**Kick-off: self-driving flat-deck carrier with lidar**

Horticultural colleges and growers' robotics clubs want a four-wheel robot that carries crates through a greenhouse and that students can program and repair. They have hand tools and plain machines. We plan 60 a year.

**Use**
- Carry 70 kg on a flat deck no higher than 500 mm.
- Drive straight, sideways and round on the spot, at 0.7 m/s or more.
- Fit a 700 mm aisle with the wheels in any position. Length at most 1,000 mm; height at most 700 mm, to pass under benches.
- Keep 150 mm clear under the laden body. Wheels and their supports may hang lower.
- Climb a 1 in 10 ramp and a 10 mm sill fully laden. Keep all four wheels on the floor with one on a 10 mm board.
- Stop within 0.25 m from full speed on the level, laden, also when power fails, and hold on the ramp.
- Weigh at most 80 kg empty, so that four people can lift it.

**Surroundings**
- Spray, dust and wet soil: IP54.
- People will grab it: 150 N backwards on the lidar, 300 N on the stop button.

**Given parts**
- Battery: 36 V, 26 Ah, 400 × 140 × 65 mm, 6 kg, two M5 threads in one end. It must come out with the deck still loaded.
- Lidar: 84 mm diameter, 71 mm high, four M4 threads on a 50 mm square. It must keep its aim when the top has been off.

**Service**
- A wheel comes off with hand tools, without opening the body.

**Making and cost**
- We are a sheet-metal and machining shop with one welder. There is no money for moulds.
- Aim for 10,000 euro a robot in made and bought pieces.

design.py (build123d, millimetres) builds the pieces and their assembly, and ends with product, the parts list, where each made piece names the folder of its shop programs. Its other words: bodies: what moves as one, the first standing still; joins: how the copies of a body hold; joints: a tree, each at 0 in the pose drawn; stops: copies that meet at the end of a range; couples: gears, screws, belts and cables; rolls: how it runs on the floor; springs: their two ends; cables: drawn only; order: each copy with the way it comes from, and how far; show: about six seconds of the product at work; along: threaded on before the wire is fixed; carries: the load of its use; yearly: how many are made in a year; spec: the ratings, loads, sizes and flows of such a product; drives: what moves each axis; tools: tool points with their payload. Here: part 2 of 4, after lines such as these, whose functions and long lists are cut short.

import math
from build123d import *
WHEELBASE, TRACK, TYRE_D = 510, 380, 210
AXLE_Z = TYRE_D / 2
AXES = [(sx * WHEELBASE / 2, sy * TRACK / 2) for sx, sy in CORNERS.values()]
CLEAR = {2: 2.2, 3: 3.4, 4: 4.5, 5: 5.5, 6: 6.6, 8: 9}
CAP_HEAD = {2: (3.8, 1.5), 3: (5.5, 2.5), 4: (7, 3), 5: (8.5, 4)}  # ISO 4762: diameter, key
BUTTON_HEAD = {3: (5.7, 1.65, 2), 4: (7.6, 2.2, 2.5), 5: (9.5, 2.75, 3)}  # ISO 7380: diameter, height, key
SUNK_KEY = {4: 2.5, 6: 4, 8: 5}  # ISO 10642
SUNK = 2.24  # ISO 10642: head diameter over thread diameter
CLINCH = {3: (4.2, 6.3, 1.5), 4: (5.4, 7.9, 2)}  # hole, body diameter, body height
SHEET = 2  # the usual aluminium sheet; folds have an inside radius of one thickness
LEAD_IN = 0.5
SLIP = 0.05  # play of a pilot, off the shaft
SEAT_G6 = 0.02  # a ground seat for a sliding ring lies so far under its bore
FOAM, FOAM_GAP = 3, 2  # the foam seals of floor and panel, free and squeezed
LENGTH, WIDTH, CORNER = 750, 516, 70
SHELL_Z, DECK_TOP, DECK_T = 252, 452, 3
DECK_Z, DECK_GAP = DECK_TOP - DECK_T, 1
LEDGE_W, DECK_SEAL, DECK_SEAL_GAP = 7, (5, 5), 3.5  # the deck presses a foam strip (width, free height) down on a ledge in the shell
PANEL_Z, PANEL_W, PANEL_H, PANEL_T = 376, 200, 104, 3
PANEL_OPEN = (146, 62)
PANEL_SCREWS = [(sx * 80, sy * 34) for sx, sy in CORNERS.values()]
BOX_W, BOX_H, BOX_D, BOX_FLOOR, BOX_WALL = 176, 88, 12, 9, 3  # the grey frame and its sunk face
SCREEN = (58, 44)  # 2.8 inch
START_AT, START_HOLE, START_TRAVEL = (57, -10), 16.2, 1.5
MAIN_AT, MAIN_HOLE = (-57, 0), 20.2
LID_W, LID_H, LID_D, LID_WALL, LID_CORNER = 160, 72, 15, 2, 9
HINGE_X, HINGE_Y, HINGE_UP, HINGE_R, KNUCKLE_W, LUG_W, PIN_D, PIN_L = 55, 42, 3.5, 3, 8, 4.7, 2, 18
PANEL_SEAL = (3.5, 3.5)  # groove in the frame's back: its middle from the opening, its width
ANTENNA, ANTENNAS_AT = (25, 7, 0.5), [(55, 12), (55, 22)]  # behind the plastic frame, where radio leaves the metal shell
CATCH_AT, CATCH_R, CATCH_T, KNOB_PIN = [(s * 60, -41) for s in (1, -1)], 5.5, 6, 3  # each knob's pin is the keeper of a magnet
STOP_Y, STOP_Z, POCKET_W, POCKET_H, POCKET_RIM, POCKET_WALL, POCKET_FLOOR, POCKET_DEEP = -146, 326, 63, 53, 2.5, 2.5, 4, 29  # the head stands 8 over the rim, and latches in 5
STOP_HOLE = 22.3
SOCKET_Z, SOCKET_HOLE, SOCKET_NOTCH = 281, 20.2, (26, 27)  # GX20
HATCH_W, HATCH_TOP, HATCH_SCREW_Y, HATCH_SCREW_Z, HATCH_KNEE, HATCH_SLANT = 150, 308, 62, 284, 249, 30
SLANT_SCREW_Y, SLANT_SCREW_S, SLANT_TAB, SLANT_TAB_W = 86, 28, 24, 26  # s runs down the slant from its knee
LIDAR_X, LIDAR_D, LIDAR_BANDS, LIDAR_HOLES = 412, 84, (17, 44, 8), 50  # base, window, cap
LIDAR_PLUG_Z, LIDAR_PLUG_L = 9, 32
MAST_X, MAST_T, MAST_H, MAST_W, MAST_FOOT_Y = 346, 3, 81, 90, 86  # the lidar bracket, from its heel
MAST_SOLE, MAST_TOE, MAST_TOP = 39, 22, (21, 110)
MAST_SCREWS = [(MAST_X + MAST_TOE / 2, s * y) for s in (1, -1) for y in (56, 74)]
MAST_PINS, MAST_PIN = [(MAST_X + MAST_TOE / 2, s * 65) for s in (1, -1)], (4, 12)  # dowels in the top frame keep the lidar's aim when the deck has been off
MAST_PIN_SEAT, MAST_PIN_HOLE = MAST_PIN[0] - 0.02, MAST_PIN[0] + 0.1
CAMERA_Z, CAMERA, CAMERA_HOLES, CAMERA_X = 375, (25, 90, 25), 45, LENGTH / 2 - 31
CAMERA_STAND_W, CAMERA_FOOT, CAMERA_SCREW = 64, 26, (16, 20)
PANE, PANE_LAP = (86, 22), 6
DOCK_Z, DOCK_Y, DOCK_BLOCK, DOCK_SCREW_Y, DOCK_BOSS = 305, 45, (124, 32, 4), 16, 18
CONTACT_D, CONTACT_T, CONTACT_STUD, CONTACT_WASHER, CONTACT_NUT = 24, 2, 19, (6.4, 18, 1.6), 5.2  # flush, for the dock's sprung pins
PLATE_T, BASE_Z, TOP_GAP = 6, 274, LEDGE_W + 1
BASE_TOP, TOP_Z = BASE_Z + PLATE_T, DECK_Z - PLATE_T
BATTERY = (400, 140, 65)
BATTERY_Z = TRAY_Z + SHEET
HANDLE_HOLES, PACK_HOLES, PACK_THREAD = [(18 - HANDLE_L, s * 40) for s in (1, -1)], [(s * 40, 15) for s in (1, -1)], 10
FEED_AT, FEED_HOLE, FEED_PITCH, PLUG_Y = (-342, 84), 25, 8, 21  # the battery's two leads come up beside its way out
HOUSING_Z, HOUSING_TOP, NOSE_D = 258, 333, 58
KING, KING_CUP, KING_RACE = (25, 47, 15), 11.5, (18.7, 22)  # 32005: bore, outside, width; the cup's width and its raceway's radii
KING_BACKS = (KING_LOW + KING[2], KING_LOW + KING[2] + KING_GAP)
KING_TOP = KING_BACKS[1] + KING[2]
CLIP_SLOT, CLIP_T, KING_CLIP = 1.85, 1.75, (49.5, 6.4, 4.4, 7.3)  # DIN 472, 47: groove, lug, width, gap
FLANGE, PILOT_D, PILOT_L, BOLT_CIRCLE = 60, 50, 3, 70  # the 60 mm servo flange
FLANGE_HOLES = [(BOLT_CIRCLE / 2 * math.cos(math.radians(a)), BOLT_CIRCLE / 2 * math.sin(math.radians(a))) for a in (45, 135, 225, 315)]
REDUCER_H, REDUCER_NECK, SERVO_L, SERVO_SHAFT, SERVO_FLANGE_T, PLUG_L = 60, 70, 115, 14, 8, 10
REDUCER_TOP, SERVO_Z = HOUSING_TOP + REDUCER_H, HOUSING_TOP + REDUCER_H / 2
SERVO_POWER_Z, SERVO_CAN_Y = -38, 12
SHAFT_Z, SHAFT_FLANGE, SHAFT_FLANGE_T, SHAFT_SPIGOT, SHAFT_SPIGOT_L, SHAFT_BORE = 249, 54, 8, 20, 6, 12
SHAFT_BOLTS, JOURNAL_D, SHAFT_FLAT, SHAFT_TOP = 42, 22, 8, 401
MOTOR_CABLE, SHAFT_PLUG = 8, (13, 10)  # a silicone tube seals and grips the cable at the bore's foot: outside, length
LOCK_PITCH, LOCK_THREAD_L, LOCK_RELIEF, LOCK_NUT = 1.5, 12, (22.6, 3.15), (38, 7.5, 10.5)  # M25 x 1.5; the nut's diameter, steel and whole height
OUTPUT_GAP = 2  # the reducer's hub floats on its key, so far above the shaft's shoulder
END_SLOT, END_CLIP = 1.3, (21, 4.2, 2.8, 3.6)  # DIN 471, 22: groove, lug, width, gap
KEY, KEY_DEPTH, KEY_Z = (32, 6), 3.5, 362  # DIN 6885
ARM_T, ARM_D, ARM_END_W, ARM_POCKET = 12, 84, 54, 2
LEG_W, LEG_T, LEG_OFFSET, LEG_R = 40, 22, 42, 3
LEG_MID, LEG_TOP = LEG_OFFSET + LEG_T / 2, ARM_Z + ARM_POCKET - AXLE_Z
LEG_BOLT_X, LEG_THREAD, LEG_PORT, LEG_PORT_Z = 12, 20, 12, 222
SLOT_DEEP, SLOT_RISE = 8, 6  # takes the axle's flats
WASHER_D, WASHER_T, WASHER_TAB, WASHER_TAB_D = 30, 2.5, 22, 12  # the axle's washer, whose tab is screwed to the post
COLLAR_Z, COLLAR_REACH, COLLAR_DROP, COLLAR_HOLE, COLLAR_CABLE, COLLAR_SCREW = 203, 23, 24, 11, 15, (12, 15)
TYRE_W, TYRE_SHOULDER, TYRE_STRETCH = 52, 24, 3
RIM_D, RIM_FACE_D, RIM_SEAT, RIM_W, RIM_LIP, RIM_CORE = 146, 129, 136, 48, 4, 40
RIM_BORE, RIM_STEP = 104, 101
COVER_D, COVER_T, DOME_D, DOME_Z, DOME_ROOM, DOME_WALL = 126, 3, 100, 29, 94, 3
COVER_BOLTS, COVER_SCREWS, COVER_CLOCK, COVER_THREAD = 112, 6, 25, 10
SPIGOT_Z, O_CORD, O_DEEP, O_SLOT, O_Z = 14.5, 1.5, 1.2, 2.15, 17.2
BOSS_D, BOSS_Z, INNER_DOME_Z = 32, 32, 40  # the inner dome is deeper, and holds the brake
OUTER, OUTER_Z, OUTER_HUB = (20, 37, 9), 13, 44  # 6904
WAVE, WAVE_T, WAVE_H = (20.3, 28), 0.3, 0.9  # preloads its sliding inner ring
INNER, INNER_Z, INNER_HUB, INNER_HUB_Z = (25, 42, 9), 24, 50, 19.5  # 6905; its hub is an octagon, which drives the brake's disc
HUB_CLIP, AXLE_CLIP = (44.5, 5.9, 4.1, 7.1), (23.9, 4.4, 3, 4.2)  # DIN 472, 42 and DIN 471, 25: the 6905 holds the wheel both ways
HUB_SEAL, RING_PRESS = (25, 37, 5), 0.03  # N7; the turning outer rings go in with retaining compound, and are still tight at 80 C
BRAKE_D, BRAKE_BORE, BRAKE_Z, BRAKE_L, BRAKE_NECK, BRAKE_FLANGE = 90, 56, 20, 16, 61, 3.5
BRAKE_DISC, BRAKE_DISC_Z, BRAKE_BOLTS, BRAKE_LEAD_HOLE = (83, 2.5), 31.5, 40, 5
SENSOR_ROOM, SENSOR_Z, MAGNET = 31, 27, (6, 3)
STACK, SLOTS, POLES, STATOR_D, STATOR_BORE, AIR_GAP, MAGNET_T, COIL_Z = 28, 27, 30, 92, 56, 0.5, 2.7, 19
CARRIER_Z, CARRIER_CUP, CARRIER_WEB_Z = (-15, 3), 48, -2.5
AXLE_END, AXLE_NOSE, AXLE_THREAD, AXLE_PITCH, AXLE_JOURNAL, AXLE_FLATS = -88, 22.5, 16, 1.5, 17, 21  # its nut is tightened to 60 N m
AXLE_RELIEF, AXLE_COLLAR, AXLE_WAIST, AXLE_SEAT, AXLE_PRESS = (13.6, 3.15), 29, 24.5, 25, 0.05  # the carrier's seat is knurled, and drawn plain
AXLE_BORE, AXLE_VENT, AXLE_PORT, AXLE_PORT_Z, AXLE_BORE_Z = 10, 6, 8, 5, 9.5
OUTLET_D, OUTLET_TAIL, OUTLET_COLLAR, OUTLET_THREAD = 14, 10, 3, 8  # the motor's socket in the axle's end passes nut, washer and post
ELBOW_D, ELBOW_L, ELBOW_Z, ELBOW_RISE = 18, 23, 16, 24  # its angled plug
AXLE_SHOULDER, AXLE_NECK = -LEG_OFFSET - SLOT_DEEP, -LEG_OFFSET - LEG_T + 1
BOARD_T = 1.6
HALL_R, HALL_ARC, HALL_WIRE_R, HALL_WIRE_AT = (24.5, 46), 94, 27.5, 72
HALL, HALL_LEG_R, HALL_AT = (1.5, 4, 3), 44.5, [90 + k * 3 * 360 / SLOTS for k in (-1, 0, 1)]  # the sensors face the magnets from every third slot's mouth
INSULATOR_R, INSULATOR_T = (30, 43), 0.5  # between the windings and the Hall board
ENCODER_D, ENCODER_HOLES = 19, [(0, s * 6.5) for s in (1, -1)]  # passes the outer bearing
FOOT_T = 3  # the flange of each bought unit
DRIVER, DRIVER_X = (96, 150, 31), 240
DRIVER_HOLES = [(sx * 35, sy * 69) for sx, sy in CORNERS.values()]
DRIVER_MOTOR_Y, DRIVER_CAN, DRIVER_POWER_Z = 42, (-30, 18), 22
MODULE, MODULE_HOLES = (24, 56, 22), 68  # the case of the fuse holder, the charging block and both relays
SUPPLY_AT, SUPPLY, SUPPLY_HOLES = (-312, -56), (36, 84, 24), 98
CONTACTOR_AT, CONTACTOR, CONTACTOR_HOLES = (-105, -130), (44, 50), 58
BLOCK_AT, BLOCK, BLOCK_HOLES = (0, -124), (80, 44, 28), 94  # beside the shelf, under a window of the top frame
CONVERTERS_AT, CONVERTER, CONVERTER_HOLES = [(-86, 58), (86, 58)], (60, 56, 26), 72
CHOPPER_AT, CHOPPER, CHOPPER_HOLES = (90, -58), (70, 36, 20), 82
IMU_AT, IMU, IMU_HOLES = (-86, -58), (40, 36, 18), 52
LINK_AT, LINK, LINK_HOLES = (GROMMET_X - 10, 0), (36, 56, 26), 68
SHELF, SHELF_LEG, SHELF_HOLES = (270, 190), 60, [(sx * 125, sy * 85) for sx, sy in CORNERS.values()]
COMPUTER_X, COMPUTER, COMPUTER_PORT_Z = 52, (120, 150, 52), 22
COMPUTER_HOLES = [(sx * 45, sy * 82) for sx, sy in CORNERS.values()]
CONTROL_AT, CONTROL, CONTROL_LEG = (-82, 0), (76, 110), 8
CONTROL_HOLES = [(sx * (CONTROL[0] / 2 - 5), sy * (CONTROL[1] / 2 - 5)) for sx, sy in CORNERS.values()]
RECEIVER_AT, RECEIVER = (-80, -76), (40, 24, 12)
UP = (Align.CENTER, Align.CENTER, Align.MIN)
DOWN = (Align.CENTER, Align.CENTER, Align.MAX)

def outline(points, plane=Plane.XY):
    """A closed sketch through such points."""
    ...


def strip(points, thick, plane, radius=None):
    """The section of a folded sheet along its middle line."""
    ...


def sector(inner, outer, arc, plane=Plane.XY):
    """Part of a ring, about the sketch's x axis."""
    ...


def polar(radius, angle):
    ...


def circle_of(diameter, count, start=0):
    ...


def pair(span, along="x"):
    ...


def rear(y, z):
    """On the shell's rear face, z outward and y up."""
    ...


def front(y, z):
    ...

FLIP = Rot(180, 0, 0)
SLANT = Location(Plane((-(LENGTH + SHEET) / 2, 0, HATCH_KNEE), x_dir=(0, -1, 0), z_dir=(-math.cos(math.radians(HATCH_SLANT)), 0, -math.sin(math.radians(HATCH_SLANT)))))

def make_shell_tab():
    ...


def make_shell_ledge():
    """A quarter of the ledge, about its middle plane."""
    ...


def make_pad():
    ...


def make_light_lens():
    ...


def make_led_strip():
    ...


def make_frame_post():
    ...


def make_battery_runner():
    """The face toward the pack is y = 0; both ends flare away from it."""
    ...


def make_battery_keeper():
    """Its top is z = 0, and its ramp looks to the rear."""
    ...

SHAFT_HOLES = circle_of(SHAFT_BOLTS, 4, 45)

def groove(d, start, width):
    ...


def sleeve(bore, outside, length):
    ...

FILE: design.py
def make_reducer_output():
    mid, bore = REDUCER_H / 2, JOURNAL_D / 2
    with BuildPart() as hub:
        foot = KING_TOP + LOCK_THREAD_L + OUTPUT_GAP - HOUSING_TOP
        crown = [(bore, foot), (17, foot), (17, mid - 10.95), (27, mid - 10.95), (27, mid - 4.6), (17, mid - 3.1), (17, mid + 4), (19, mid + 4), (19, mid + 6.95), (17, mid + 6.95),
                 (17, REDUCER_H), (bore, REDUCER_H)]
        revolve(outline(crown, Plane.XZ), Axis.Z)
        Box(bore + 2.8, KEY[1], 3 * REDUCER_H, align=(Align.MIN, Align.CENTER, Align.CENTER), mode=Mode.SUBTRACT)
    return hub.part


def make_reducer_input():
    """Along the servo's axis, from its flange."""
    with BuildPart() as pinion:
        revolve(outline([(SERVO_SHAFT / 2, 6), (13, 6), (13, 34), (5, 34), (5, 42.4), (4.2, 42.4), (2.8, 52), (0, 52), (0, 30), (SERVO_SHAFT / 2, 30)], Plane.XZ), Axis.Z)
        Box(SERVO_SHAFT / 2 + 2.3, 5, 30, align=(Align.MIN, Align.CENTER, Align.MIN), mode=Mode.SUBTRACT)
    return pinion.part


def make_servo_case():
    with BuildPart() as case:
        with BuildSketch():
            RectangleRounded(FLANGE, FLANGE, 3)
        extrude(amount=-SERVO_L)
        with BuildSketch(Plane.XY.offset(-SERVO_FLANGE_T)):
            with GridLocations(FLANGE, FLANGE, 2, 2):
                RectangleRounded(22, 22, 5)
        extrude(amount=-SERVO_L, mode=Mode.SUBTRACT)
        Cylinder((PILOT_D - SLIP) / 2, PILOT_L, align=UP)
        with Locations((0, SERVO_POWER_Z, -SERVO_L)):
            Box(36, 18, 70, align=UP)  # the built-in drive
            Box(20, 12, PLUG_L, align=DOWN)
        with Locations((SERVO_CAN_Y, -10, -SERVO_L), (-SERVO_CAN_Y, -10, -SERVO_L)):
            Box(12, 9, PLUG_L, align=DOWN)
        with Locations((0, 0, -14)):
            Cylinder(25, 56, align=DOWN, mode=Mode.SUBTRACT)
        Hole(SERVO_SHAFT / 2 + 0.05, 85)
        with Locations(*FLANGE_HOLES):
            Hole(CLEAR[5] / 2)
    return case.part


def make_servo_stator():
    with BuildPart() as stator:
        with Locations((0, 0, -16)):
            Cylinder(25, 52, align=DOWN)
        Hole(15)
    return stator.part


def make_servo_rotor():
    with BuildPart() as rotor:
        revolve(outline([(0, -84), (SERVO_SHAFT / 2, -84), (SERVO_SHAFT / 2, -64), (14.5, -64), (14.5, -20), (SERVO_SHAFT / 2, -20), (SERVO_SHAFT / 2, 30, -LEAD_IN), (0, 30)], Plane.XZ), Axis.Z)
        with Locations((0, 0, 8)):
            Box(SERVO_SHAFT / 2 + 2, 5, 20, align=(Align.MIN, Align.CENTER, Align.MIN))  # its key
    return rotor.part


def make_lock_nut():
    radius, steel, high = LOCK_NUT[0] / 2, *LOCK_NUT[1:]
    with BuildPart() as nut:
        revolve(outline([(KING[0] / 2, 0), (15.8, 0), (radius, 1.8), (radius, steel), (16, steel), (16, high, 1), (KING[0] / 2, high)], Plane.XZ), Axis.Z)  # the crown holds its nylon ring
        with PolarLocations(radius, 4):
            Box(4, 5, 2 * high, mode=Mode.SUBTRACT)
    return nut.part


def make_key():
    with BuildPart() as key:
        with BuildSketch():
            SlotOverall(*KEY)
        extrude(amount=KEY[1])
        chamfer(key.faces().sort_by(Axis.Z)[0].edges() + key.faces().sort_by(Axis.Z)[-1].edges(), 0.3)
    return key.part


def bore_circlip(d, lug, wide, gap):
    outer = d / 2
    with BuildPart() as ring:
        with BuildSketch():
            Circle(outer)
            with Locations((0, -0.2 * wide)):
                Circle(outer - 0.8 * wide, mode=Mode.SUBTRACT)
            with Locations((0, -outer)):
                Rectangle(gap + 10, 2 * lug)
                Rectangle(gap, 3 * lug, mode=Mode.SUBTRACT)
                with Locations((gap / 2 + 2.5, lug - 2.4), (-gap / 2 - 2.5, lug - 2.4)):
                    Circle(1.25, mode=Mode.SUBTRACT)
            Circle(outer, mode=Mode.INTERSECT)
        extrude(amount=CLIP_T)
    return ring.part


def shaft_circlip(d, lug, wide, gap):
    inner = d / 2
    with BuildPart() as ring:
        with BuildSketch():
            with Locations((0, 0.2 * wide)):
                Circle(inner + 0.8 * wide)
            Rectangle(gap + 8, inner + lug, align=(Align.CENTER, Align.MAX))
            Circle(inner + lug, mode=Mode.INTERSECT)
            Circle(inner, mode=Mode.SUBTRACT)
            Rectangle(gap, 2 * inner, align=(Align.CENTER, Align.MAX), mode=Mode.SUBTRACT)
            with Locations((gap / 2 + 2, -inner - 1.6), (-gap / 2 - 2, -inner - 1.6)):
                Circle(1, mode=Mode.SUBTRACT)
        extrude(amount=END_SLOT - 0.1)
    return ring.part


# ================================================================ leg
ARM_END = -LEG_OFFSET - LEG_T - 4
ARM_OUTLINE = [(-ARM_END_W / 2, ARM_END, 6), (ARM_END_W / 2, ARM_END, 6), (ARM_D / 2, -20, 30), (ARM_D / 2, 34, 30), (-ARM_D / 2, 34, 30), (-ARM_D / 2, -20, 30)]
ARM_SEAT = (LEG_W + 0.1, LEG_T + 0.1)
LEG_OUTLINE = [(-LEG_W / 2, -LEG_W / 2, LEG_W / 2), (LEG_W / 2, -LEG_W / 2, LEG_W / 2), (LEG_W / 2, LEG_TOP), (-LEG_W / 2, LEG_TOP)]
LEG_BOLTS = [(s * LEG_BOLT_X, -LEG_MID) for s in (1, -1)]
COLLAR_SCREWS = [(s * COLLAR_SCREW[0], COLLAR_Z - COLLAR_SCREW[1] - AXLE_Z) for s in (1, -1)]
POST_TAPS, POST_THREAD = [*COLLAR_SCREWS, (0, WASHER_TAB)], 9


def make_leg_plate():
    with BuildPart() as plate:
        extrude(outline(ARM_OUTLINE), ARM_T, dir=(0, 0, 1))
        with BuildSketch():  # locates the post; the reliefs clear its square corners
            with Locations((0, -LEG_MID)):
                Rectangle(*ARM_SEAT)
                with GridLocations(ARM_SEAT[0] - LEG_R, ARM_SEAT[1] - LEG_R, 2, 2):
                    Circle(LEG_R)
        extrude(amount=ARM_POCKET, mode=Mode.SUBTRACT)
        Hole(SHAFT_SPIGOT / 2)
        chamfer([e for e in plate.edges().filter_by(GeomType.CIRCLE) if e.is_closed], LEAD_IN)
        with Locations(*[Pos(*p) * FLIP for p in SHAFT_HOLES]):
            CounterSinkHole(CLEAR[6] / 2, SUNK * 6 / 2, counter_sink_angle=90)
        with Locations(*[(x, y, ARM_T) for x, y in LEG_BOLTS]):
            CounterSinkHole(CLEAR[8] / 2, SUNK * 8 / 2, counter_sink_angle=90)
    return plate.part


def make_leg_post():
    """The axle's hole is the origin, on the face toward the wheel; y is up."""
    with BuildPart() as post:
        extrude(outline(LEG_OUTLINE), LEG_T, dir=(0, 0, -1))
        with Locations((0, 0), (0, LEG_PORT_Z - AXLE_Z)):
            Hole(LEG_PORT / 2)
        Hole(AXLE_JOURNAL / 2)
        with BuildSketch():
            SlotCenterPoint((0, SLOT_RISE - LEG_W / 2), (0, SLOT_RISE), AXLE_FLATS + 0.1)
        extrude(amount=-SLOT_DEEP, mode=Mode.SUBTRACT)
        with Locations(*[Pos(x, y, -LEG_T) * FLIP for x, y in POST_TAPS]):
            Hole(4 / 2, POST_THREAD)
        with Locations(*[Pos(x, LEG_TOP, -LEG_T / 2) * Rot(-90, 0, 0) for x, _ in LEG_BOLTS]):
            Hole(8 / 2, LEG_THREAD)
    return post.part


def make_cable_collar():
    m = SHEET / 2
    with BuildPart() as collar:
        extrude(strip([(m, -COLLAR_DROP), (m, -m), (COLLAR_REACH, -m)], SHEET, Plane.XZ), LEG_W / 2, both=True)
        fillet(collar.edges().filter_by(Axis.Z).group_by(Axis.X)[-1], 8)
        with Locations((COLLAR_CABLE, 0)):
            Hole(COLLAR_HOLE / 2)
        with Locations(*[Pos(SHEET, s * COLLAR_SCREW[0], -COLLAR_SCREW[1]) * Rot(0, 90, 0) for s in (1, -1)]):
            Hole(CLEAR[4] / 2, SHEET)
    return collar.part


def make_axle_washer():
    lean = math.degrees(math.asin((WASHER_D - WASHER_TAB_D) / 2 / WASHER_TAB))
    (x0, y0), (x1, y1) = polar(WASHER_D / 2, lean), polar(WASHER_TAB_D / 2, lean)
    with BuildPart() as washer:
        with BuildSketch():
            Circle(WASHER_D / 2)
            Polygon((x0, y0), (x1, WASHER_TAB + y1), (-x1, WASHER_TAB + y1), (-x0, y0), align=None)
            Circle(AXLE_JOURNAL / 2, mode=Mode.SUBTRACT)
            with Locations((0, WASHER_TAB)):
                Circle(WASHER_TAB_D / 2)
                Circle(CLEAR[4] / 2, mode=Mode.SUBTRACT)
        extrude(amount=WASHER_T)
    return washer.part


# ================================================================ hub motor
FACE_Z, CORE_Z, LIP_Z = RIM_W / 2, RIM_CORE / 2, RIM_W / 2 - RIM_LIP
FLANGE_Z, CEILING_Z, INNER_CEILING_Z = CORE_Z + COVER_T, DOME_Z - DOME_WALL, INNER_DOME_Z - DOME_WALL
COVER_HOLES = circle_of(COVER_BOLTS, COVER_SCREWS, COVER_CLOCK)
RIM_PROFILE = [(RIM_FACE_D / 2, -FACE_Z, -0.3), (RIM_D / 2, -FACE_Z, -LEAD_IN), (RIM_D / 2, -LIP_Z), (RIM_SEAT / 2, -LIP_Z),
               (RIM_SEAT / 2, LIP_Z), (RIM_D / 2, LIP_Z), (RIM_D / 2, FACE_Z, -LEAD_IN), (RIM_FACE_D / 2, FACE_Z, -0.3),
               (RIM_FACE_D / 2, CORE_Z), (RIM_STEP / 2, CORE_Z, -0.7), (RIM_STEP / 2, STACK / 2), (RIM_BORE / 2, STACK / 2),
               (RIM_BORE / 2, -CORE_Z, -0.7), (RIM_FACE_D / 2, -CORE_Z)]


def cover_rim(bore, dome):
    """From the spigot's end round the flange to the dome."""
    spigot = (bore - SLIP) / 2
    return [(spigot, SPIGOT_Z, -LEAD_IN), (spigot, CORE_Z), (COVER_D / 2, CORE_Z), (COVER_D / 2, FLANGE_Z, -LEAD_IN), (DOME_D / 2, FLANGE_Z, 1), (DOME_D / 2, dome, 3)]


WAVE_Z, OUTER_TOP, INNER_TOP = OUTER_Z - WAVE_H, OUTER_Z + OUTER[2], INNER_Z + INNER[2]
OUTER_SEAT, INNER_SEAT, AXLE_SPINDLE, AXLE_STEM = OUTER[1] - RING_PRESS, INNER[1] - RING_PRESS, OUTER[0] - SEAT_G6, INNER[0] - SEAT_G6
OUTER_COVER_PROFILE = [(OUTER_SEAT / 2, OUTER_Z, -LEAD_IN), (OUTER_HUB / 2, OUTER_Z), (OUTER_HUB / 2, SPIGOT_Z), *cover_rim(RIM_STEP, DOME_Z), (BOSS_D / 2, DOME_Z, 1), (BOSS_D / 2, BOSS_Z, 1.5),
                       (0, BOSS_Z), (0, SENSOR_Z), (SENSOR_ROOM / 2, SENSOR_Z), (SENSOR_ROOM / 2, OUTER_TOP), (OUTER_SEAT / 2, OUTER_TOP)]
INNER_COVER_PROFILE = [(INNER_SEAT / 2, INNER_HUB_Z, -LEAD_IN), (DOME_ROOM / 2, INNER_HUB_Z), (DOME_ROOM / 2, SPIGOT_Z), *cover_rim(RIM_BORE, INNER_DOME_Z),
                       (HUB_SEAL[1] / 2, INNER_DOME_Z, -LEAD_IN), (HUB_SEAL[1] / 2, INNER_TOP), (INNER_SEAT / 2, INNER_TOP)]
HUB_GROOVE, OCTAGON = (HUB_CLIP[0], INNER_Z - CLIP_SLOT, CLIP_SLOT), [(*p, 2) for p in circle_of(INNER_HUB / math.cos(math.pi / 8), 8)]
AXLE_PROFILE = [(AXLE_BORE / 2, AXLE_END, -LEAD_IN), (AXLE_THREAD / 2, AXLE_END, -1), (AXLE_THREAD / 2, AXLE_NECK), ((AXLE_JOURNAL - SLIP) / 2, AXLE_NECK + LEAD_IN),
                ((AXLE_JOURNAL - SLIP) / 2, AXLE_SHOULDER), (AXLE_STEM / 2, AXLE_SHOULDER, -LEAD_IN), (AXLE_STEM / 2, -INNER_Z), (AXLE_COLLAR / 2, -INNER_Z, -0.3),
                (AXLE_COLLAR / 2, CARRIER_Z[0], -0.3), ((AXLE_SEAT + AXLE_PRESS) / 2, CARRIER_Z[0]), ((AXLE_SEAT + AXLE_PRESS) / 2, CARRIER_WEB_Z - 1), (AXLE_WAIST / 2, CARRIER_WEB_Z),
                (AXLE_WAIST / 2, WAVE_Z, -0.3), (AXLE_SPINDLE / 2, WAVE_Z), (AXLE_SPINDLE / 2, AXLE_NOSE, -LEAD_IN), (AXLE_VENT / 2, AXLE_NOSE), (AXLE_VENT / 2, AXLE_BORE_Z + 1.2), (AXLE_BORE / 2, AXLE_BORE_Z)]
AXLE_GROOVES = [(AXLE_RELIEF[0], AXLE_NECK - AXLE_RELIEF[1], AXLE_RELIEF[1]), (AXLE_CLIP[0], -INNER_TOP - END_SLOT, END_SLOT)]
AXLE_FLAT_L, ENCODER_THREAD = SLOT_DEEP + 1, 6
CARRIER_PROFILE = [(AXLE_SEAT / 2, CARRIER_Z[0], -LEAD_IN), (STATOR_BORE / 2 + 1.5, CARRIER_Z[0]), (STATOR_BORE / 2 + 1.5, -STACK / 2), ((STATOR_BORE - SLIP) / 2, -STACK / 2),
                   ((STATOR_BORE - SLIP) / 2, CARRIER_Z[1], -LEAD_IN), (CARRIER_CUP / 2, CARRIER_Z[1]), (CARRIER_CUP / 2, CARRIER_WEB_Z), (AXLE_SEAT / 2, CARRIER_WEB_Z)]
BRAKE_HOLES, BRAKE_LEAD = circle_of(BRAKE_BOLTS, 4, 45), (0, BRAKE_BOLTS / 2)


def o_groove(bore):
    return bore - 2 * O_DEEP, O_Z - O_SLOT / 2, O_SLOT


def make_tyre():
    half = [((RIM_SEAT - TYRE_STRETCH) / 2, LIP_Z), (RIM_D / 2, LIP_Z), (RIM_D / 2, FACE_Z - 0.5), (RIM_D / 2 + 4, TYRE_W / 2, 8), (TYRE_D / 2, TYRE_W / 2, TYRE_SHOULDER)]
    with BuildPart() as tyre:
        revolve(outline(half + [(p[0], -p[1], *p[2:]) for p in half[::-1]], Plane.XZ), Axis.Z)
    return tyre.part


def make_rim():
    with BuildPart() as rim:
        revolve(outline(RIM_PROFILE, Plane.XZ), Axis.Z)
        with Locations(*[Pos(x, y, CORE_Z) for x, y in COVER_HOLES], *[Pos(x, y, -CORE_Z) * FLIP for x, y in COVER_HOLES]):
            Hole(4 / 2, COVER_THREAD)
    return rim.part


def make_outer_cover():
    with BuildPart() as cover:
        revolve(outline(OUTER_COVER_PROFILE, Plane.XZ), Axis.Z)
        revolve(groove(*o_groove(RIM_STEP)), Axis.Z, mode=Mode.SUBTRACT)
        with BuildSketch():  # room for the windings and the Hall board
            Circle(DOME_ROOM / 2)
            Circle(OUTER_HUB / 2, mode=Mode.SUBTRACT)
        extrude(amount=CEILING_Z, mode=Mode.SUBTRACT)
        with Locations((0, 0, SENSOR_Z)):
            Cylinder(MAGNET[0] / 2 + 0.05, MAGNET[1], align=UP, mode=Mode.SUBTRACT)
        with Locations(*COVER_HOLES):
            Hole(CLEAR[4] / 2)
    return cover.part


def make_inner_cover():
    with BuildPart() as cover:
        revolve(outline(INNER_COVER_PROFILE, Plane.XZ), Axis.Z)
        revolve(groove(*o_groove(RIM_BORE)), Axis.Z, mode=Mode.SUBTRACT)
        with BuildSketch():  # room for the brake
            Circle(DOME_ROOM / 2)
            add(outline(OCTAGON), mode=Mode.SUBTRACT)
        extrude(amount=INNER_CEILING_Z, mode=Mode.SUBTRACT)
        with Locations((0, 0, HUB_GROOVE[1])):
            Cylinder(HUB_GROOVE[0] / 2, HUB_GROOVE[2], align=UP, mode=Mode.SUBTRACT)
        with Locations(*COVER_HOLES):
            Hole(CLEAR[4] / 2)
    return cover.part


def make_axle():
    with BuildPart() as axle:
        revolve(outline(AXLE_PROFILE, Plane.XZ), Axis.Z)
        for sizes in AXLE_GROOVES:
            revolve(groove(*sizes), Axis.Z, mode=Mode.SUBTRACT)
        with Locations(*[(s * (AXLE_FLATS + 4) / 2, 0, AXLE_SHOULDER) for s in (1, -1)]):
            Box(4, INNER[0], AXLE_FLAT_L, align=UP, mode=Mode.SUBTRACT)
        with Locations(Pos(0, 0, AXLE_PORT_Z) * Rot(-90, 0, 0)):  # the leads leave here
            Cylinder(AXLE_PORT / 2, AXLE_COLLAR, align=UP, mode=Mode.SUBTRACT)
        with Locations(*[(x, y, AXLE_NOSE) for x, y in ENCODER_HOLES]):
            Hole(2 / 2, ENCODER_THREAD)
    return axle.part


def make_stator_carrier():
    with BuildPart() as carrier:
        revolve(outline(CARRIER_PROFILE, Plane.XZ), Axis.Z)
        with Locations(*BRAKE_HOLES):
            Hole(CLEAR[4] / 2)
        with Locations(BRAKE_LEAD):
            Hole(BRAKE_LEAD_HOLE / 2)
    return carrier.part


def make_brake_body():
    """Flange, coil, springs, armature and end plate as one, simplified; z runs inward from the tyre's middle."""
    face, bore, disc = -CARRIER_Z[0], BRAKE_BORE / 2, BRAKE_DISC[0] / 2 + 1
    near, far, end = BRAKE_DISC_Z - 0.1, BRAKE_DISC_Z + BRAKE_DISC[1] + 0.1, BRAKE_Z + BRAKE_L
    section = [((AXLE_COLLAR + 0.1) / 2, face, -0.3), (BRAKE_NECK / 2, face), (BRAKE_NECK / 2, BRAKE_Z), (BRAKE_D / 2, BRAKE_Z), (BRAKE_D / 2, end, -LEAD_IN), (bore, end), (bore, far), (disc, far),
               (disc, near), (bore, near), (bore, face + BRAKE_FLANGE), ((AXLE_COLLAR + 0.1) / 2, face + BRAKE_FLANGE)]
    with BuildPart() as body:
        revolve(outline(section, Plane.XZ), Axis.Z)
        with Locations(*BRAKE_HOLES):
            Hole(4 / 2)
    return body.part


def make_brake_disc():
    with BuildPart() as disc:
        with BuildSketch():
            Circle(BRAKE_DISC[0] / 2)
            RegularPolygon((INNER_HUB + 0.1) / 2, 8, major_radius=False, mode=Mode.SUBTRACT)
        extrude(amount=BRAKE_DISC[1])
    return disc.part


def make_motor_socket():
    """Its collar lies on z = 0, and its tail is potted in the axle's bore."""
    tail, top = (AXLE_BORE - SLIP) / 2, OUTLET_COLLAR + OUTLET_THREAD
    with BuildPart() as socket:
        revolve(outline([(0, -OUTLET_TAIL), (tail, -OUTLET_TAIL, -LEAD_IN), (tail, 0), (OUTLET_D / 2, 0), (OUTLET_D / 2, top, -LEAD_IN), (0, top)], Plane.XZ), Axis.Z)
    return socket.part


def make_motor_plug():
    """From the face of its coupling nut; the cable leaves along y."""
    nut, neck = OUTLET_THREAD + 1, OUTLET_D / 2
    with BuildPart() as plug:
        revolve(outline([(neck, 0), (ELBOW_D / 2, 0, -LEAD_IN), (ELBOW_D / 2, nut, -LEAD_IN), (neck, nut), (neck, ELBOW_L, 3), (0, ELBOW_L), (0, OUTLET_THREAD), (neck, OUTLET_THREAD)], Plane.XZ), Axis.Z)
        with Locations(Pos(0, 0, ELBOW_Z) * Rot(-90, 0, 0)):
            Cylinder(MOTOR_CABLE / 2 + 1.5, ELBOW_RISE, align=UP)
    return plug.part


YOKE_R, TOOTH_W, SHOE_R, FIRST_TOOTH = STATOR_BORE / 2 + 4, 4, STATOR_D / 2 - 2, HALL_AT[1] + 180 / SLOTS


def make_stator_stack():
    with BuildPart() as stack:
        with BuildSketch():
            Circle(STATOR_D / 2)
            Circle(SHOE_R, mode=Mode.SUBTRACT)
            with PolarLocations(STATOR_D / 2, SLOTS, HALL_AT[1]):
                Rectangle(6, 2, mode=Mode.SUBTRACT)
            with Locations(*[Rot(0, 0, a) * Pos(STATOR_D / 2, 0) for a in HALL_AT]):
                Rectangle(6, HALL[1], mode=Mode.SUBTRACT)
            with PolarLocations((YOKE_R + SHOE_R) / 2, SLOTS, FIRST_TOOTH):
                Rectangle(SHOE_R - YOKE_R + 1, TOOTH_W)
            Circle(YOKE_R)
            Circle(STATOR_BORE / 2, mode=Mode.SUBTRACT)
        extrude(amount=STACK / 2, both=True)
    return stack.part


def make_stator_windings():
    with BuildPart() as windings:
        with BuildSketch(Plane.YZ.offset(YOKE_R + 0.3)):
            SlotOverall(2 * COIL_Z - 1, 7.2, rotation=90)
            Rectangle(TOOTH_W, STACK, mode=Mode.SUBTRACT)
        coil = extrude(amount=10, mode=Mode.PRIVATE)
        with PolarLocations(0, SLOTS, FIRST_TOOTH):
            add(coil)
        with BuildSketch(Plane.XY.offset(COIL_Z - 3)):  # the links from coil to coil
            Circle(YOKE_R + 2)
            Circle(YOKE_R - 1.5, mode=Mode.SUBTRACT)
        extrude(amount=3)
    return windings.part


def make_rotor_yoke():
    with BuildPart() as yoke:
        Cylinder((RIM_BORE - SLIP) / 2, STACK)
        Hole(STATOR_D / 2 + AIR_GAP + MAGNET_T)
    return yoke.part


def make_rotor_magnets():
    with BuildPart() as magnets:
        with BuildSketch():
            Circle(STATOR_D / 2 + AIR_GAP + MAGNET_T)
            Circle(STATOR_D / 2 + AIR_GAP, mode=Mode.SUBTRACT)
            with PolarLocations(STATOR_D / 2 + AIR_GAP, POLES):
                Rectangle(2 * MAGNET_T - 1, 0.8, mode=Mode.SUBTRACT)
        extrude(amount=STACK / 2, both=True)
    return magnets.part


def make_hall_board():
    with BuildPart() as board:
        extrude(sector(*HALL_R, HALL_ARC, Plane.XY.rotated((0, 0, HALL_AT[1]))), BOARD_T)
    return board.part


def make_hall_insulator():
    with BuildPart() as insulator:
        extrude(sector(*INSULATOR_R, HALL_ARC, Plane.XY.rotated((0, 0, HALL_AT[1]))), INSULATOR_T)
    return insulator.part


def make_hall_sensor():
    """Flush with the stack's end at z = 0, and facing +x; its legs are drawn as far as the board"""
    with BuildPart() as sensor:
        with Locations((0.4, 0)):
            Box(*HALL, align=DOWN)
        with GridLocations(0, 1.27, 1, 3):
            Box(0.4, 0.4, COIL_Z + INSULATOR_T - STACK / 2, align=UP)
    return sensor.part


def make_encoder_board():
    with BuildPart() as board:
        Cylinder(ENCODER_D / 2, BOARD_T, align=UP)
        with Locations(*ENCODER_HOLES):
            Hole(CLEAR[2] / 2)
    return board.part


def make_wave_washer():
    def crest(radius):
        rise = (WAVE_H - WAVE_T) / 2
        return Edge.make_spline([(*polar(radius, a), rise + rise * math.cos(math.radians(3 * a))) for a in range(0, 360, 10)], periodic=True)

    with BuildPart() as washer:
        extrude(Face.make_surface_from_curves(crest(WAVE[0] / 2), crest(WAVE[1] / 2)), amount=WAVE_T, dir=(0, 0, 1))
    return washer.part


# ================================================================ rear controls
def make_panel_plate():
    with BuildPart() as plate:
        with BuildSketch():
            RectangleRounded(PANEL_W, PANEL_H, 4)
            RectangleRounded(*PANEL_OPEN, 4, mode=Mode.SUBTRACT)
            with Locations(*PANEL_SCREWS):
                Circle(CLEAR[4] / 2, mode=Mode.SUBTRACT)
        extrude(amount=PANEL_T)
    return plate.part


def panel_seal(wide):
    with BuildSketch() as sketch:
        for by, mode in ((PANEL_SEAL[0] + wide / 2, Mode.ADD), (PANEL_SEAL[0] - wide / 2, Mode.SUBTRACT)):
            RectangleRounded(PANEL_OPEN[0] + 2 * by, PANEL_OPEN[1] + 2 * by, 8 + by, mode=mode)
    return sketch.sketch


def make_panel_gasket():
    with BuildPart() as gasket:
        extrude(panel_seal(FOAM), FOAM)
    return gasket.part


def make_antenna():
    with BuildPart() as antenna:
        Box(*ANTENNA, align=DOWN)
    return antenna.part

def make_panel_frame():
    with BuildPart() as frame:
        with BuildSketch():
            RectangleRounded(BOX_W, BOX_H, 6)
        extrude(amount=BOX_D)
        chamfer(frame.faces().sort_by(Axis.Z)[-1].edges(), 0.6)
        with Locations(*CATCH_AT):
            Cylinder(CATCH_R, BOX_D, align=UP)
        for z, deep in ((0, BOX_FLOOR - BOX_WALL), (BOX_FLOOR, BOX_D)):
            with BuildSketch(Plane.XY.offset(z)):
                RectangleRounded(*PANEL_OPEN, 8)
            extrude(amount=deep, mode=Mode.SUBTRACT)
        with BuildSketch():
            Rectangle(*SCREEN)
            for at, d in ((START_AT, START_HOLE), (MAIN_AT, MAIN_HOLE)):
                with Locations(at):
                    Circle(d / 2)
        extrude(amount=BOX_D, mode=Mode.SUBTRACT)
        extrude(panel_seal(PANEL_SEAL[1]), FOAM_GAP, mode=Mode.SUBTRACT)
        lugs = [s * HINGE_X + t * (PIN_L - LUG_W) / 2 for s in (1, -1) for t in (1, -1)]
        with BuildSketch(*[Plane.YZ.offset(x) for x in lugs]):
            with Locations((HINGE_Y, BOX_D)):
                SlotCenterToCenter(2 * HINGE_UP, 2 * HINGE_R, rotation=90)
            with Locations((HINGE_Y, BOX_D + HINGE_UP)):
                Circle(PIN_D / 2 + 0.05, mode=Mode.SUBTRACT)
        extrude(amount=LUG_W / 2, both=True)
        with Locations(*[(x, y, BOX_D) for x, y in PANEL_SCREWS]):
            CounterBoreHole(CLEAR[4] / 2, 4, 5)
        with Locations(*[(x, y, BOX_D) for x, y in CATCH_AT]):
            Hole(MAGNET[0] / 2 + 0.1, MAGNET[1])
    return frame.part


def make_panel_cover():
    def octagon(inset):
        return [(sx * (LID_W / 2 - inset), sy * (LID_H / 2 - inset), 0.6 * inset - LID_CORNER) for sx, sy in ((1, 1), (-1, 1), (-1, -1), (1, -1))]

    with BuildPart() as cover:
        extrude(outline(octagon(0)), LID_D, dir=(0, 0, 1))
        chamfer(cover.faces().sort_by(Axis.Z)[-1].edges(), 2)
        extrude(outline(octagon(LID_WALL)), LID_D - LID_WALL - 1, dir=(0, 0, 1), mode=Mode.SUBTRACT)
        with BuildSketch(*[Plane.YZ.offset(s * HINGE_X) for s in (1, -1)]):
            with Locations((HINGE_Y, HINGE_UP)):
                Circle(HINGE_R - 0.3)
                Rectangle(HINGE_Y - LID_H / 2 + 1, 2 * HINGE_R - 0.6, align=(Align.MAX, Align.CENTER))
                Circle(PIN_D / 2 + 0.15, mode=Mode.SUBTRACT)
        extrude(amount=KNUCKLE_W / 2, both=True)
        with BuildSketch():
            with Locations(*CATCH_AT):
                Circle(CATCH_R)
                Rectangle(2 * CATCH_R, 6, align=(Align.CENTER, Align.MIN))
                Circle(KNOB_PIN / 2 + 0.05, mode=Mode.SUBTRACT)
        extrude(amount=CATCH_T)
    return cover.part


def make_stop_pocket():
    with BuildPart() as pocket:
        with BuildSketch():
            RectangleRounded(POCKET_W + 2 * POCKET_RIM, POCKET_H + 2 * POCKET_RIM, 4)
        extrude(amount=2)
        with BuildSketch():
            RectangleRounded(POCKET_W, POCKET_H, 3)
        extrude(amount=-POCKET_DEEP - POCKET_FLOOR)
        with BuildSketch(Plane.XY.offset(2)):
            RectangleRounded(POCKET_W - 2 * POCKET_WALL, POCKET_H - 2 * POCKET_WALL, 2)
        extrude(amount=-POCKET_DEEP - 2, mode=Mode.SUBTRACT)
        Hole(STOP_HOLE / 2)
    return pocket.part


def make_stop_body():
    with BuildPart() as body:
        revolve(outline([(0, -13), (11, -13), (11, 0), (14.75, 0), (14.75, 11, 1.2), (9.15, 11), (9.15, 5.2), (0, 5.2)], Plane.XZ), Axis.Z)
    return body.part


def make_stop_head():
    with BuildPart() as head:
        revolve(outline([(0, 10.2), (9, 10.2), (9, 20), (15, 20, 1.5), (15, 39, 9.5), (0, 39)], Plane.XZ), Axis.Z)
    return head.part


def make_stop_nut():
    with BuildPart() as nut:
        with Locations((0, 0, -2)):
            Cylinder(29 / 2, 6, align=DOWN)
        with PolarLocations(29 / 2, 12):
            Hole(1.45)
        Hole(22 / 2)
    return nut.part


def make_stop_contacts():
    with BuildPart() as contacts:
        with Locations((0, 0, -16)):
            Box(29.5, 29.5, 6)
        with Locations((5, 0, -33), (-5, 0, -33)):
            Box(9.7, 38, 28)
    return contacts.part


def make_display():
    with BuildPart() as display:
        Box(SCREEN[0] + 14, SCREEN[1] + 10, 7, align=DOWN)
        with Locations((-20, 0, -7)):
            Box(8, 14, 7, align=DOWN)
    return display.part


def make_screen():
    with BuildPart() as screen:
        Box(SCREEN[0] - 0.6, SCREEN[1] - 0.6, BOX_WALL, align=UP)
    return screen.part


def make_start_button():
    with BuildPart() as button:
        revolve(outline([(0, -30), (6, -30), (6, -15), (8, -15), (8, 0), (9, 0), (9, 2, -0.6), (6.5, 2), (6.5, -1), (7.2, -1), (7.2, -3 - START_TRAVEL), (0, -3 - START_TRAVEL)], Plane.XZ), Axis.Z)
    return button.part


def make_start_lamp():
    with BuildPart() as lamp:
        revolve(outline([(0, -3), (7.1, -3), (7.1, -1), (6.4, -1), (6.4, 3.5, 1), (0, 3.5)], Plane.XZ), Axis.Z)
    return lamp.part


def make_main_switch():
    with BuildPart() as switch:
        revolve(outline([(0, -36), (9.5, -36), (9.5, -14), (10, -14), (10, 0), (13, 0), (13, 4, 1.5), (3.05, 4), (3.05, 0), (5, 0), (5, -2.1), (0, -2.1)], Plane.XZ), Axis.Z)
    return switch.part


def make_main_knob():
    with BuildPart() as knob:
        with BuildSketch(Plane.XY.offset(4)):
            SlotOverall(22, 5, rotation=90)
        extrude(amount=7)
        revolve(outline([(0, -2), (4.9, -2), (4.9, -0.1), (3, -0.1), (3, 5), (0, 5)], Plane.XZ), Axis.Z)
    return knob.part


def make_charge_socket():
    """GX20, pushed through from behind its panel."""
    with BuildPart() as socket:
        revolve(outline([(0, -13.5), (7, -13.5), (7, -8.5), (10, -8.5), (10, -2.5), (12, -2.5), (12, 0), (10, 0), (10, 13), (8.5, 13), (8.5, 2), (0, 2)], Plane.XZ), Axis.Z)
        with Locations(*[(x, y, 2) for x, y in circle_of(11, 4, 45)]):
            Cylinder(1, 8, align=UP)
    return socket.part


def make_socket_cap():
    with BuildPart() as cap:
        revolve(outline([(10, 0), (13.5, 0), (13.5, 10, 2), (0, 10), (0, 8), (10, 8)], Plane.XZ), Axis.Z)
        with PolarLocations(14, 12):
            Hole(1.2)
    return cap.part


def make_cover_knob():
    with BuildPart() as knob:
        revolve(outline([(0, -CATCH_T), (KNOB_PIN / 2, -CATCH_T), (KNOB_PIN / 2, 0), (3, 0), (3, 3), (4.5, 3), (4.5, 10, 1), (0, 10)], Plane.XZ), Axis.Z)
    return knob.part


# ================================================================ lidar and front fittings
def make_lidar_bracket():
    m, y, bend = MAST_T / 2, (MAST_W - MAST_T) / 2, 2 * MAST_T + 1
    with BuildPart() as bracket:
        section = [(-MAST_FOOT_Y, m), (-y, m), (-y, MAST_H - m), (y, MAST_H - m), (y, m), (MAST_FOOT_Y, m)]
        extrude(strip(section, MAST_T, Plane.YZ), MAST_TOP[1], dir=(1, 0, 0))
        side = [(0, 0), (MAST_SOLE, 0), (MAST_SOLE, bend), (MAST_TOP[1], MAST_H - bend - 3), (MAST_TOP[1], MAST_H), (MAST_TOP[0], MAST_H), (MAST_TOP[0], MAST_H - bend), (0, bend)]
        extrude(outline(side, Plane.XZ), MAST_FOOT_Y, both=True, mode=Mode.INTERSECT)
        root = MAST_W / 2 + 4
        feet = [(0, -MAST_FOOT_Y, 6), (MAST_TOE, -MAST_FOOT_Y, 6), (MAST_TOE, -root - 10, 6), (MAST_SOLE, -root), (MAST_TOP[1], -root)]
        extrude(outline(feet + [(p[0], -p[1], *p[2:]) for p in feet[::-1]]), MAST_H, dir=(0, 0, 1), mode=Mode.INTERSECT)
        with Locations(*[(x - MAST_X, y, MAST_T) for x, y in MAST_SCREWS]):
            Hole(CLEAR[4] / 2, MAST_T)
        with Locations(*[(x - MAST_X, y, MAST_T) for x, y in MAST_PINS]):
            Hole(MAST_PIN_HOLE / 2, MAST_T)
        with Locations((LIDAR_X - MAST_X, 0, MAST_H)):
            with GridLocations(LIDAR_HOLES, LIDAR_HOLES, 2, 2):
                Hole(CLEAR[4] / 2, MAST_T)
    return bracket.part


def make_lidar_base():
    with BuildPart() as base:
        Cylinder(LIDAR_D / 2, LIDAR_BANDS[0], align=UP)
        chamfer(base.edges().group_by(Axis.Z)[0], 1)
        with Locations(Pos(2 - LIDAR_D / 2, 0, LIDAR_PLUG_Z) * Rot(0, -90, 0)):
            Cylinder(6, 8, align=UP)
        with Locations(FLIP):
            with GridLocations(LIDAR_HOLES, LIDAR_HOLES, 2, 2):
                Hole(4 / 2, 8)
    return base.part


def make_lidar_window():
    with BuildPart() as window:
        Cylinder(LIDAR_D / 2 - 0.5, LIDAR_BANDS[1], align=UP)
    return window.part


def make_lidar_cap():
    with BuildPart() as cap:
        revolve(outline([(0, 0), (LIDAR_D / 2, 0), (LIDAR_D / 2, LIDAR_BANDS[2], 1.5), (LIDAR_D / 6, LIDAR_BANDS[2] + 2, 60), (0, LIDAR_BANDS[2] + 2)], Plane.XZ), Axis.Z)
    return cap.part


def make_lidar_plug():
    with BuildPart() as plug:
        revolve(outline([(0, 0), (7, 0), (7, 10, -1), (5.8, 10), (5.8, 20), (4, LIDAR_PLUG_L - 6), (0, LIDAR_PLUG_L - 6)], Plane.XZ), Axis.Z)
    return plug.part


def make_camera_bracket():
    m, high = SHEET / 2, CAMERA_Z - BASE_TOP
    with BuildPart() as bracket:
        extrude(strip([(m, high + 12), (m, m), (CAMERA_FOOT, m)], SHEET, Plane.XZ), CAMERA_STAND_W / 2, both=True)
        with Locations(*[(CAMERA_SCREW[0], s * CAMERA_SCREW[1], SHEET) for s in (1, -1)]):
            Hole(CLEAR[4] / 2, SHEET)
        with Locations(*[Pos(SHEET, y, high) * Rot(0, 90, 0) for _, y in pair(CAMERA_HOLES, "y")]):
            Hole(CLEAR[3] / 2, SHEET)
    return bracket.part


def make_camera():
    """Its back is z = 0."""
    with BuildPart() as camera:
        with BuildSketch():
            SlotOverall(*CAMERA[1:])
        extrude(amount=CAMERA[0])
        with Locations(*[(x, 0, CAMERA[0]) for x in (-30, -8, 20, 33)]):
            Hole(4.5, 1)
        with Locations(*[Pos(*p) * FLIP for p in pair(CAMERA_HOLES)]):
            Hole(3 / 2, 5)
    return camera.part


def make_camera_pane():
    with BuildPart() as pane:
        with BuildSketch():
            RectangleRounded(PANE[0] + 2 * PANE_LAP, PANE[1] + 2 * PANE_LAP, 8)
        extrude(amount=SHEET)
    return pane.part


def make_contact_block():
    with BuildPart() as block:
        with BuildSketch():
            RectangleRounded(*DOCK_BLOCK[:2], 8)
        extrude(amount=DOCK_BLOCK[2])
        with Locations(*pair(2 * DOCK_Y)):
            Cylinder(DOCK_BOSS / 2, SHEET + 2, align=DOWN)  # keeps stud and nut off the shell
        with Locations(*[(x, y, DOCK_BLOCK[2]) for x, y in pair(2 * DOCK_Y)]):
            CounterBoreHole(CLEAR[6] / 2, CONTACT_D / 2 + 0.25, CONTACT_T)
        with Locations(*[(x, y, DOCK_BLOCK[2]) for x, y in pair(2 * DOCK_SCREW_Y)]):
            CounterSinkHole(CLEAR[4] / 2, SUNK * 4 / 2, counter_sink_angle=90)
    return block.part


CONTACT_PROFILE = [(0, -CONTACT_STUD), (3, -CONTACT_STUD, -0.7), (3, 0), (CONTACT_D / 2, 0), (CONTACT_D / 2, CONTACT_T, -LEAD_IN), (0, CONTACT_T)]


def make_charge_contact():
    with BuildPart() as contact:
        revolve(outline(CONTACT_PROFILE, Plane.XZ), Axis.Z)
    return contact.part


# ================================================================ bought electrics
def footed(size, holes, plugs=(), fins=0):
    """A cased unit on a flange with these screw holes; plugs are (x, y, z, length, width, height)."""
    with BuildPart() as unit:
        with BuildSketch():
            RectangleRounded(*size[:2], 3)
        extrude(amount=size[2])
        if fins:
            with Locations((0, 0, size[2])):
                with GridLocations(size[0] / (fins + 1), 0, fins, 1):
                    Box(size[0] / (fins + 1) / 2, size[1], size[2] / 4, align=DOWN, mode=Mode.SUBTRACT)
        with BuildSketch():
            RectangleRounded(*[max(2 * max(abs(p[k]) for p in holes) + 12, 20) for k in (0, 1)], 3)
        extrude(amount=FOOT_T)
        for x, y, z, *box in plugs:
            with Locations((x, y, z)):
                Box(*box)
        with Locations(*holes):
            Hole(CLEAR[4] / 2)
    return unit.part


def make_battery():
    with BuildPart() as battery:
        Box(*BATTERY, align=UP)
        fillet(battery.edges().filter_by(Axis.X), 4)
        with Locations((-BATTERY[0] / 2, PLUG_Y, BATTERY[2] / 2)):
            Box(30, 22, 11)  # its plug
        with Locations(*[Pos(-BATTERY[0] / 2, y, z) * Rot(0, -90, 0) for y, z in PACK_HOLES]):
            Hole(5 / 2, PACK_THREAD)
    return battery.part


def make_wheel_driver():
    top = DRIVER[2]
    plugs = [*[(0, s * DRIVER_MOTOR_Y, top, 40, 12, 16) for s in (1, -1)], *[(DRIVER_CAN[0], s * DRIVER_CAN[1], top, 10, 12, 16) for s in (1, -1)], (-DRIVER[0] / 2, 0, DRIVER_POWER_Z, 16, 20, 12)]
    return footed((DRIVER[0], DRIVER[1] - 26, top), DRIVER_HOLES, plugs)


def module(*ways, plugs=()):
    """Its terminals stand on top, at these places along it."""
    return footed(MODULE, pair(MODULE_HOLES, "y"), [*[(0, y, MODULE[2], 18, 9, 4) for y in ways], *plugs])


def make_fuse_holder():
    """The small terminal in the middle is the fused tap."""
    return module(-20, 20, plugs=[(0, 0, MODULE[2], 8, 6, 4)])


def make_relay():
    return module(-20, 0, 20)


def make_charge_block():
    return module(-22, -11, 0, 11, 22, plugs=[(0, MODULE[1] / 2, 15, 10, 4, 10)])


def make_supply_block():
    return footed(SUPPLY, pair(SUPPLY_HOLES, "y"), [(x, y, SUPPLY[2], 11, 14, 4) for x in (-8, 8) for y in (-30, -10, 10, 30)])


def make_drive_block():
    sides = [(x, s * BLOCK[1] / 2, 16, 14, 4, 22) for x in (-28, -9, 9, 28) for s in (1, -1)]
    return footed(BLOCK, pair(BLOCK_HOLES), [*sides, *[(x, 0, DRIVER_POWER_Z, 4, 14, 10) for x, _ in pair(BLOCK[0])], (-28, 0, BLOCK[2], 12, 12, 4)])


def make_converter():
    return footed(CONVERTER, pair(CONVERTER_HOLES), [(x, CONVERTER[1] / 2, 11, 14, 8, 10) for x in (-15, 15)], fins=7)


def make_brake_resistor():
    return footed(CHOPPER, pair(CHOPPER_HOLES), [(-15, -CHOPPER[1] / 2, 9, 14, 8, 9)], fins=9)


def make_inertial_unit():
    return footed(IMU, pair(IMU_HOLES), [(0, -IMU[1] / 2, 10, 12, 8, 9)])


def make_lidar_box():
    return footed(LINK, pair(LINK_HOLES, "y"), [(x, y, LINK[2], 13, 13, 12) for x, y in ((10, 0), (-6, 18), (-6, -18))])


def make_computer():
    ports = [(s * COMPUTER[0] / 2, y, COMPUTER_PORT_Z, 16, 15, 12) for s in (1, -1) for y in (-45, 0, 18, 45)]
    return footed(COMPUTER, COMPUTER_HOLES, ports, fins=15)


def make_contactor():
    with BuildPart() as contactor:
        Cylinder(CONTACTOR[0] / 2, CONTACTOR[1], align=UP)
        fillet(contactor.edges().group_by(Axis.Z)[-1], 3)
        with BuildSketch():
            SlotCenterToCenter(CONTACTOR_HOLES, 16)
        extrude(amount=FOOT_T)
        with Locations((11, 0, CONTACTOR[1]), (-11, 0, CONTACTOR[1]), (0, 13, CONTACTOR[1])):
            Cylinder(4.5, 12)
        with Locations(*pair(CONTACTOR_HOLES)):
            Hole(CLEAR[4] / 2)
    return contactor.part


def make_receiver():
    with BuildPart() as receiver:
        Box(*RECEIVER, align=UP)
        fillet(receiver.edges().filter_by(Axis.Z), 2)
    return receiver.part


def make_control_board():
    with BuildPart() as board:
        with BuildSketch():
            Rectangle(*CONTROL)
            with Locations(*CONTROL_HOLES):
                Circle(3.2 / 2, mode=Mode.SUBTRACT)
        extrude(amount=BOARD_T)
    return board.part


# ================================================================ standard parts
def screw(head, d, length, key, top):
    with BuildPart() as part:
        revolve(outline([(0, -length), (d / 2, -length, -min(0.12 * d, 0.6)), *head, (0, top)], Plane.XZ), Axis.Z)
        with BuildSketch(Plane.XY.offset(top)):
            RegularPolygon(key / 2, 6, major_radius=False)
        extrude(amount=-0.55 * key, mode=Mode.SUBTRACT)
    return part.part


def cap_screw(d, length):
    head, key = CAP_HEAD[d]
    return screw([(d / 2, 0), (head / 2, 0), (head / 2, d, -0.08 * d)], d, length, key, d)


def button_screw(d, length):
    head, high, key = BUTTON_HEAD[d]
    return screw([(d / 2, 0), (head / 2, 0), (head / 2, 0.15 * high), (0.36 * head, 0.8 * high, 0.5 * d), (0.22 * head, high)], d, length, key, high)


def sunk_screw(d, length):
    return screw([(d / 2, -(SUNK - 1) * d / 2), (SUNK * d / 2, 0)], d, length, SUNK_KEY[d], 0)


def hex_nut(d, flats, high):
    with BuildPart() as nut:
        crown = -min(0.07 * flats, 0.25 * high)
        revolve(outline([(d / 2, 0), (0.58 * flats, 0, crown), (0.58 * flats, high, crown), (d / 2, high)], Plane.XZ), Axis.Z)
        with BuildSketch():
            RegularPolygon(flats / 2, 6, major_radius=False)
        extrude(amount=high, mode=Mode.INTERSECT)
    return nut.part


def make_axle_nut():
    with BuildPart() as nut:
        add(hex_nut(AXLE_THREAD, 24, 14.8))
        revolve(outline([(AXLE_THREAD / 2, 14.8), (11.3, 14.8), (11.3, 19.6, -1.7), (AXLE_THREAD / 2, 19.6)], Plane.XZ), Axis.Z)  # its nylon insert
    return nut.part


def clinch_nut(d):
    hole, body, high = CLINCH[d]
    with BuildPart() as nut:
        revolve(outline([(d / 2, -0.9), (hole / 2, -0.9), (hole / 2, 0), (body / 2, 0), (body / 2, high), (d / 2, high)], Plane.XZ), Axis.Z)
    return nut.part


def tube(bore, outside, length):
    with BuildPart() as part:
        Cylinder(outside / 2, length, align=UP)
        if bore:
            Hole(bore / 2)
    return part.part


def make_dowel():
    with BuildPart() as dowel:
        Cylinder(MAST_PIN[0] / 2, MAST_PIN[1], align=UP)
        chamfer(dowel.edges().filter_by(GeomType.CIRCLE), 0.4)
    return dowel.part


def bearing_rings(bore, outside, width):
    """Inner and outer ring; the outer one carries balls and seals."""
    split = bore / 2 + 0.16 * (outside - bore)
    with BuildPart() as outer:
        lip = outside / 2 - 0.14 * (outside - bore)
        revolve(outline([(split + 0.1, 0.3), (lip, 0.3), (lip, 0), (outside / 2, 0, -0.3), (outside / 2, width, -0.3), (lip, width), (lip, width - 0.3), (split + 0.1, width - 0.3)], Plane.XZ), Axis.Z)
    with BuildPart() as inner:
        revolve(outline(sleeve(bore, 2 * split, width), Plane.XZ), Axis.Z)
    return inner.part, outer.part


def shaft_seal(shaft, outside, width):
    r, h = shaft / 2, (outside - shaft) / 2
    ring = [(0.93, 0), (1, 0.1), (1, 0.9), (0.93, 1), (0.76, 1), (0.72, 0.95), (0.72, 0.28)]
    lip = [(0.3, 0.28), (0.25, 0.42), (0.3, 0.56), (0.36, 0.8), (0.3, 0.95), (0.23, 0.95), (0, 0.72), (0.205, 0.28), (0.22, 0)]
    with BuildPart() as seal:
        revolve(outline([*[(r + a * h, b * width) for a, b in ring], *[(r + a * width, b * width) for a, b in lip]], Plane.XZ), Axis.Z)
    return seal.part


def o_ring(bore, cord):
    with BuildPart() as ring:
        Torus((bore + cord) / 2, cord / 2)
    return ring.part


def grommet(bore, hole, flange, panel, lip=2, ways=((0, 0),)):
    """The panel lies from z = 0 down. Its waist is tight in the hole, which shuts it on the cables."""
    waist, barb = hole / 2 + 0.3, min(2, hole / 8)
    with BuildPart() as part:
        revolve(outline([(0, lip), (flange / 2, lip, 0.6 * lip), (flange / 2, 0), (waist, 0), (waist, -panel),
                         (hole / 2 + barb, -panel), ((hole + barb) / 2, -panel - lip), (0, -panel - lip)], Plane.XZ), Axis.Z)
        with Locations(*ways):
            Hole(bore / 2)
    return part.part


def make_shelf_standoff():
    with BuildPart() as standoff:
        with BuildSketch():
            RegularPolygon(7 / 2, 6, major_radius=False)
        extrude(amount=SHELF_LEG)
        Cylinder(4 / 2, PLATE_T, align=DOWN)
        with Locations((0, 0, SHELF_LEG)):
            Hole(4 / 2, 10)
    return standoff.part


# ================================================================ places
UNITS = [Pos(x, y) * Rot(0, 0, 0 if x > 0 else 180) for x, y in AXES]  # the servo points along -x
LEGS = [Pos(x, y) * Rot(0, 0, 0 if y > 0 else 180) for x, y in AXES]  # the wheel's outer face looks along +y
HUBS = [leg * Location(Plane((0, 0, AXLE_Z), x_dir=(-1, 0, 0), z_dir=(0, 1, 0))) for leg in LEGS]
SERVOS = [unit * Location(Plane((-REDUCER_NECK, 0, SERVO_Z), x_dir=(0, 1, 0), z_dir=(1, 0, 0))) for unit in UNITS]
COLLARS = [leg * Pos(0, -LEG_OFFSET - LEG_T, COLLAR_Z) * Rot(0, 0, -90) for leg in LEGS]
INNER_COVERS = [hub * Rot(0, 0, 2 * COVER_CLOCK) * FLIP for hub in HUBS]
KING_RINGS = [place for unit in UNITS for place in (unit * Pos(0, 0, KING_BACKS[0]) * FLIP, unit * Pos(0, 0, KING_BACKS[1]))]
PACK_END = Pos(-BATTERY[0] / 2, 0, BATTERY_Z)
PANEL, STOP, SOCKET = rear(0, PANEL_Z), rear(STOP_Y, STOP_Z), rear(STOP_Y, SOCKET_Z)
BOX = PANEL * Pos(0, 0, PANEL_T)
MUSHROOM = STOP * Pos(0, 0, -POCKET_DEEP)
LIDAR = Pos(LIDAR_X, 0, DECK_TOP + MAST_H)
LEDGES = [Pos(0, 0, DECK_Z - DECK_SEAL_GAP - SHEET / 2) * turn for turn in (Rot(0, 0, 0), FLIP, Rot(0, 0, 180), Rot(0, 180, 0))]
LENS = front(0, CAMERA_Z) * Pos(0, 0, CAMERA_X - LENGTH / 2)
DOCK = front(0, DOCK_Z)
INSIDE = Pos(0, 0, -SHEET) * FLIP  # the back of a sheet, facing away from it
HATCH_SCREWS = [*[rear(s * HATCH_SCREW_Y, HATCH_SCREW_Z) * Pos(0, 0, SHEET) for s in (1, -1)], *[SLANT * Pos(s * SLANT_SCREW_Y, -SLANT_SCREW_S, SHEET / 2) for s in (1, -1)]]
SHELL_NUTS = [*[PANEL * Pos(*p) * INSIDE for p in PANEL_SCREWS], *[DOCK * Pos(*p) * INSIDE for p in pair(2 * DOCK_SCREW_Y)]]


def lift(z):
    return Pos(0, 0, z)


if __name__ == "__main__":
    tab, ledge, pad, lens, led, post, runner, keeper = make_shell_tab(), make_shell_ledge(), make_pad(), make_light_lens(), make_led_strip(), make_frame_post(), make_battery_runner(), make_battery_keeper()
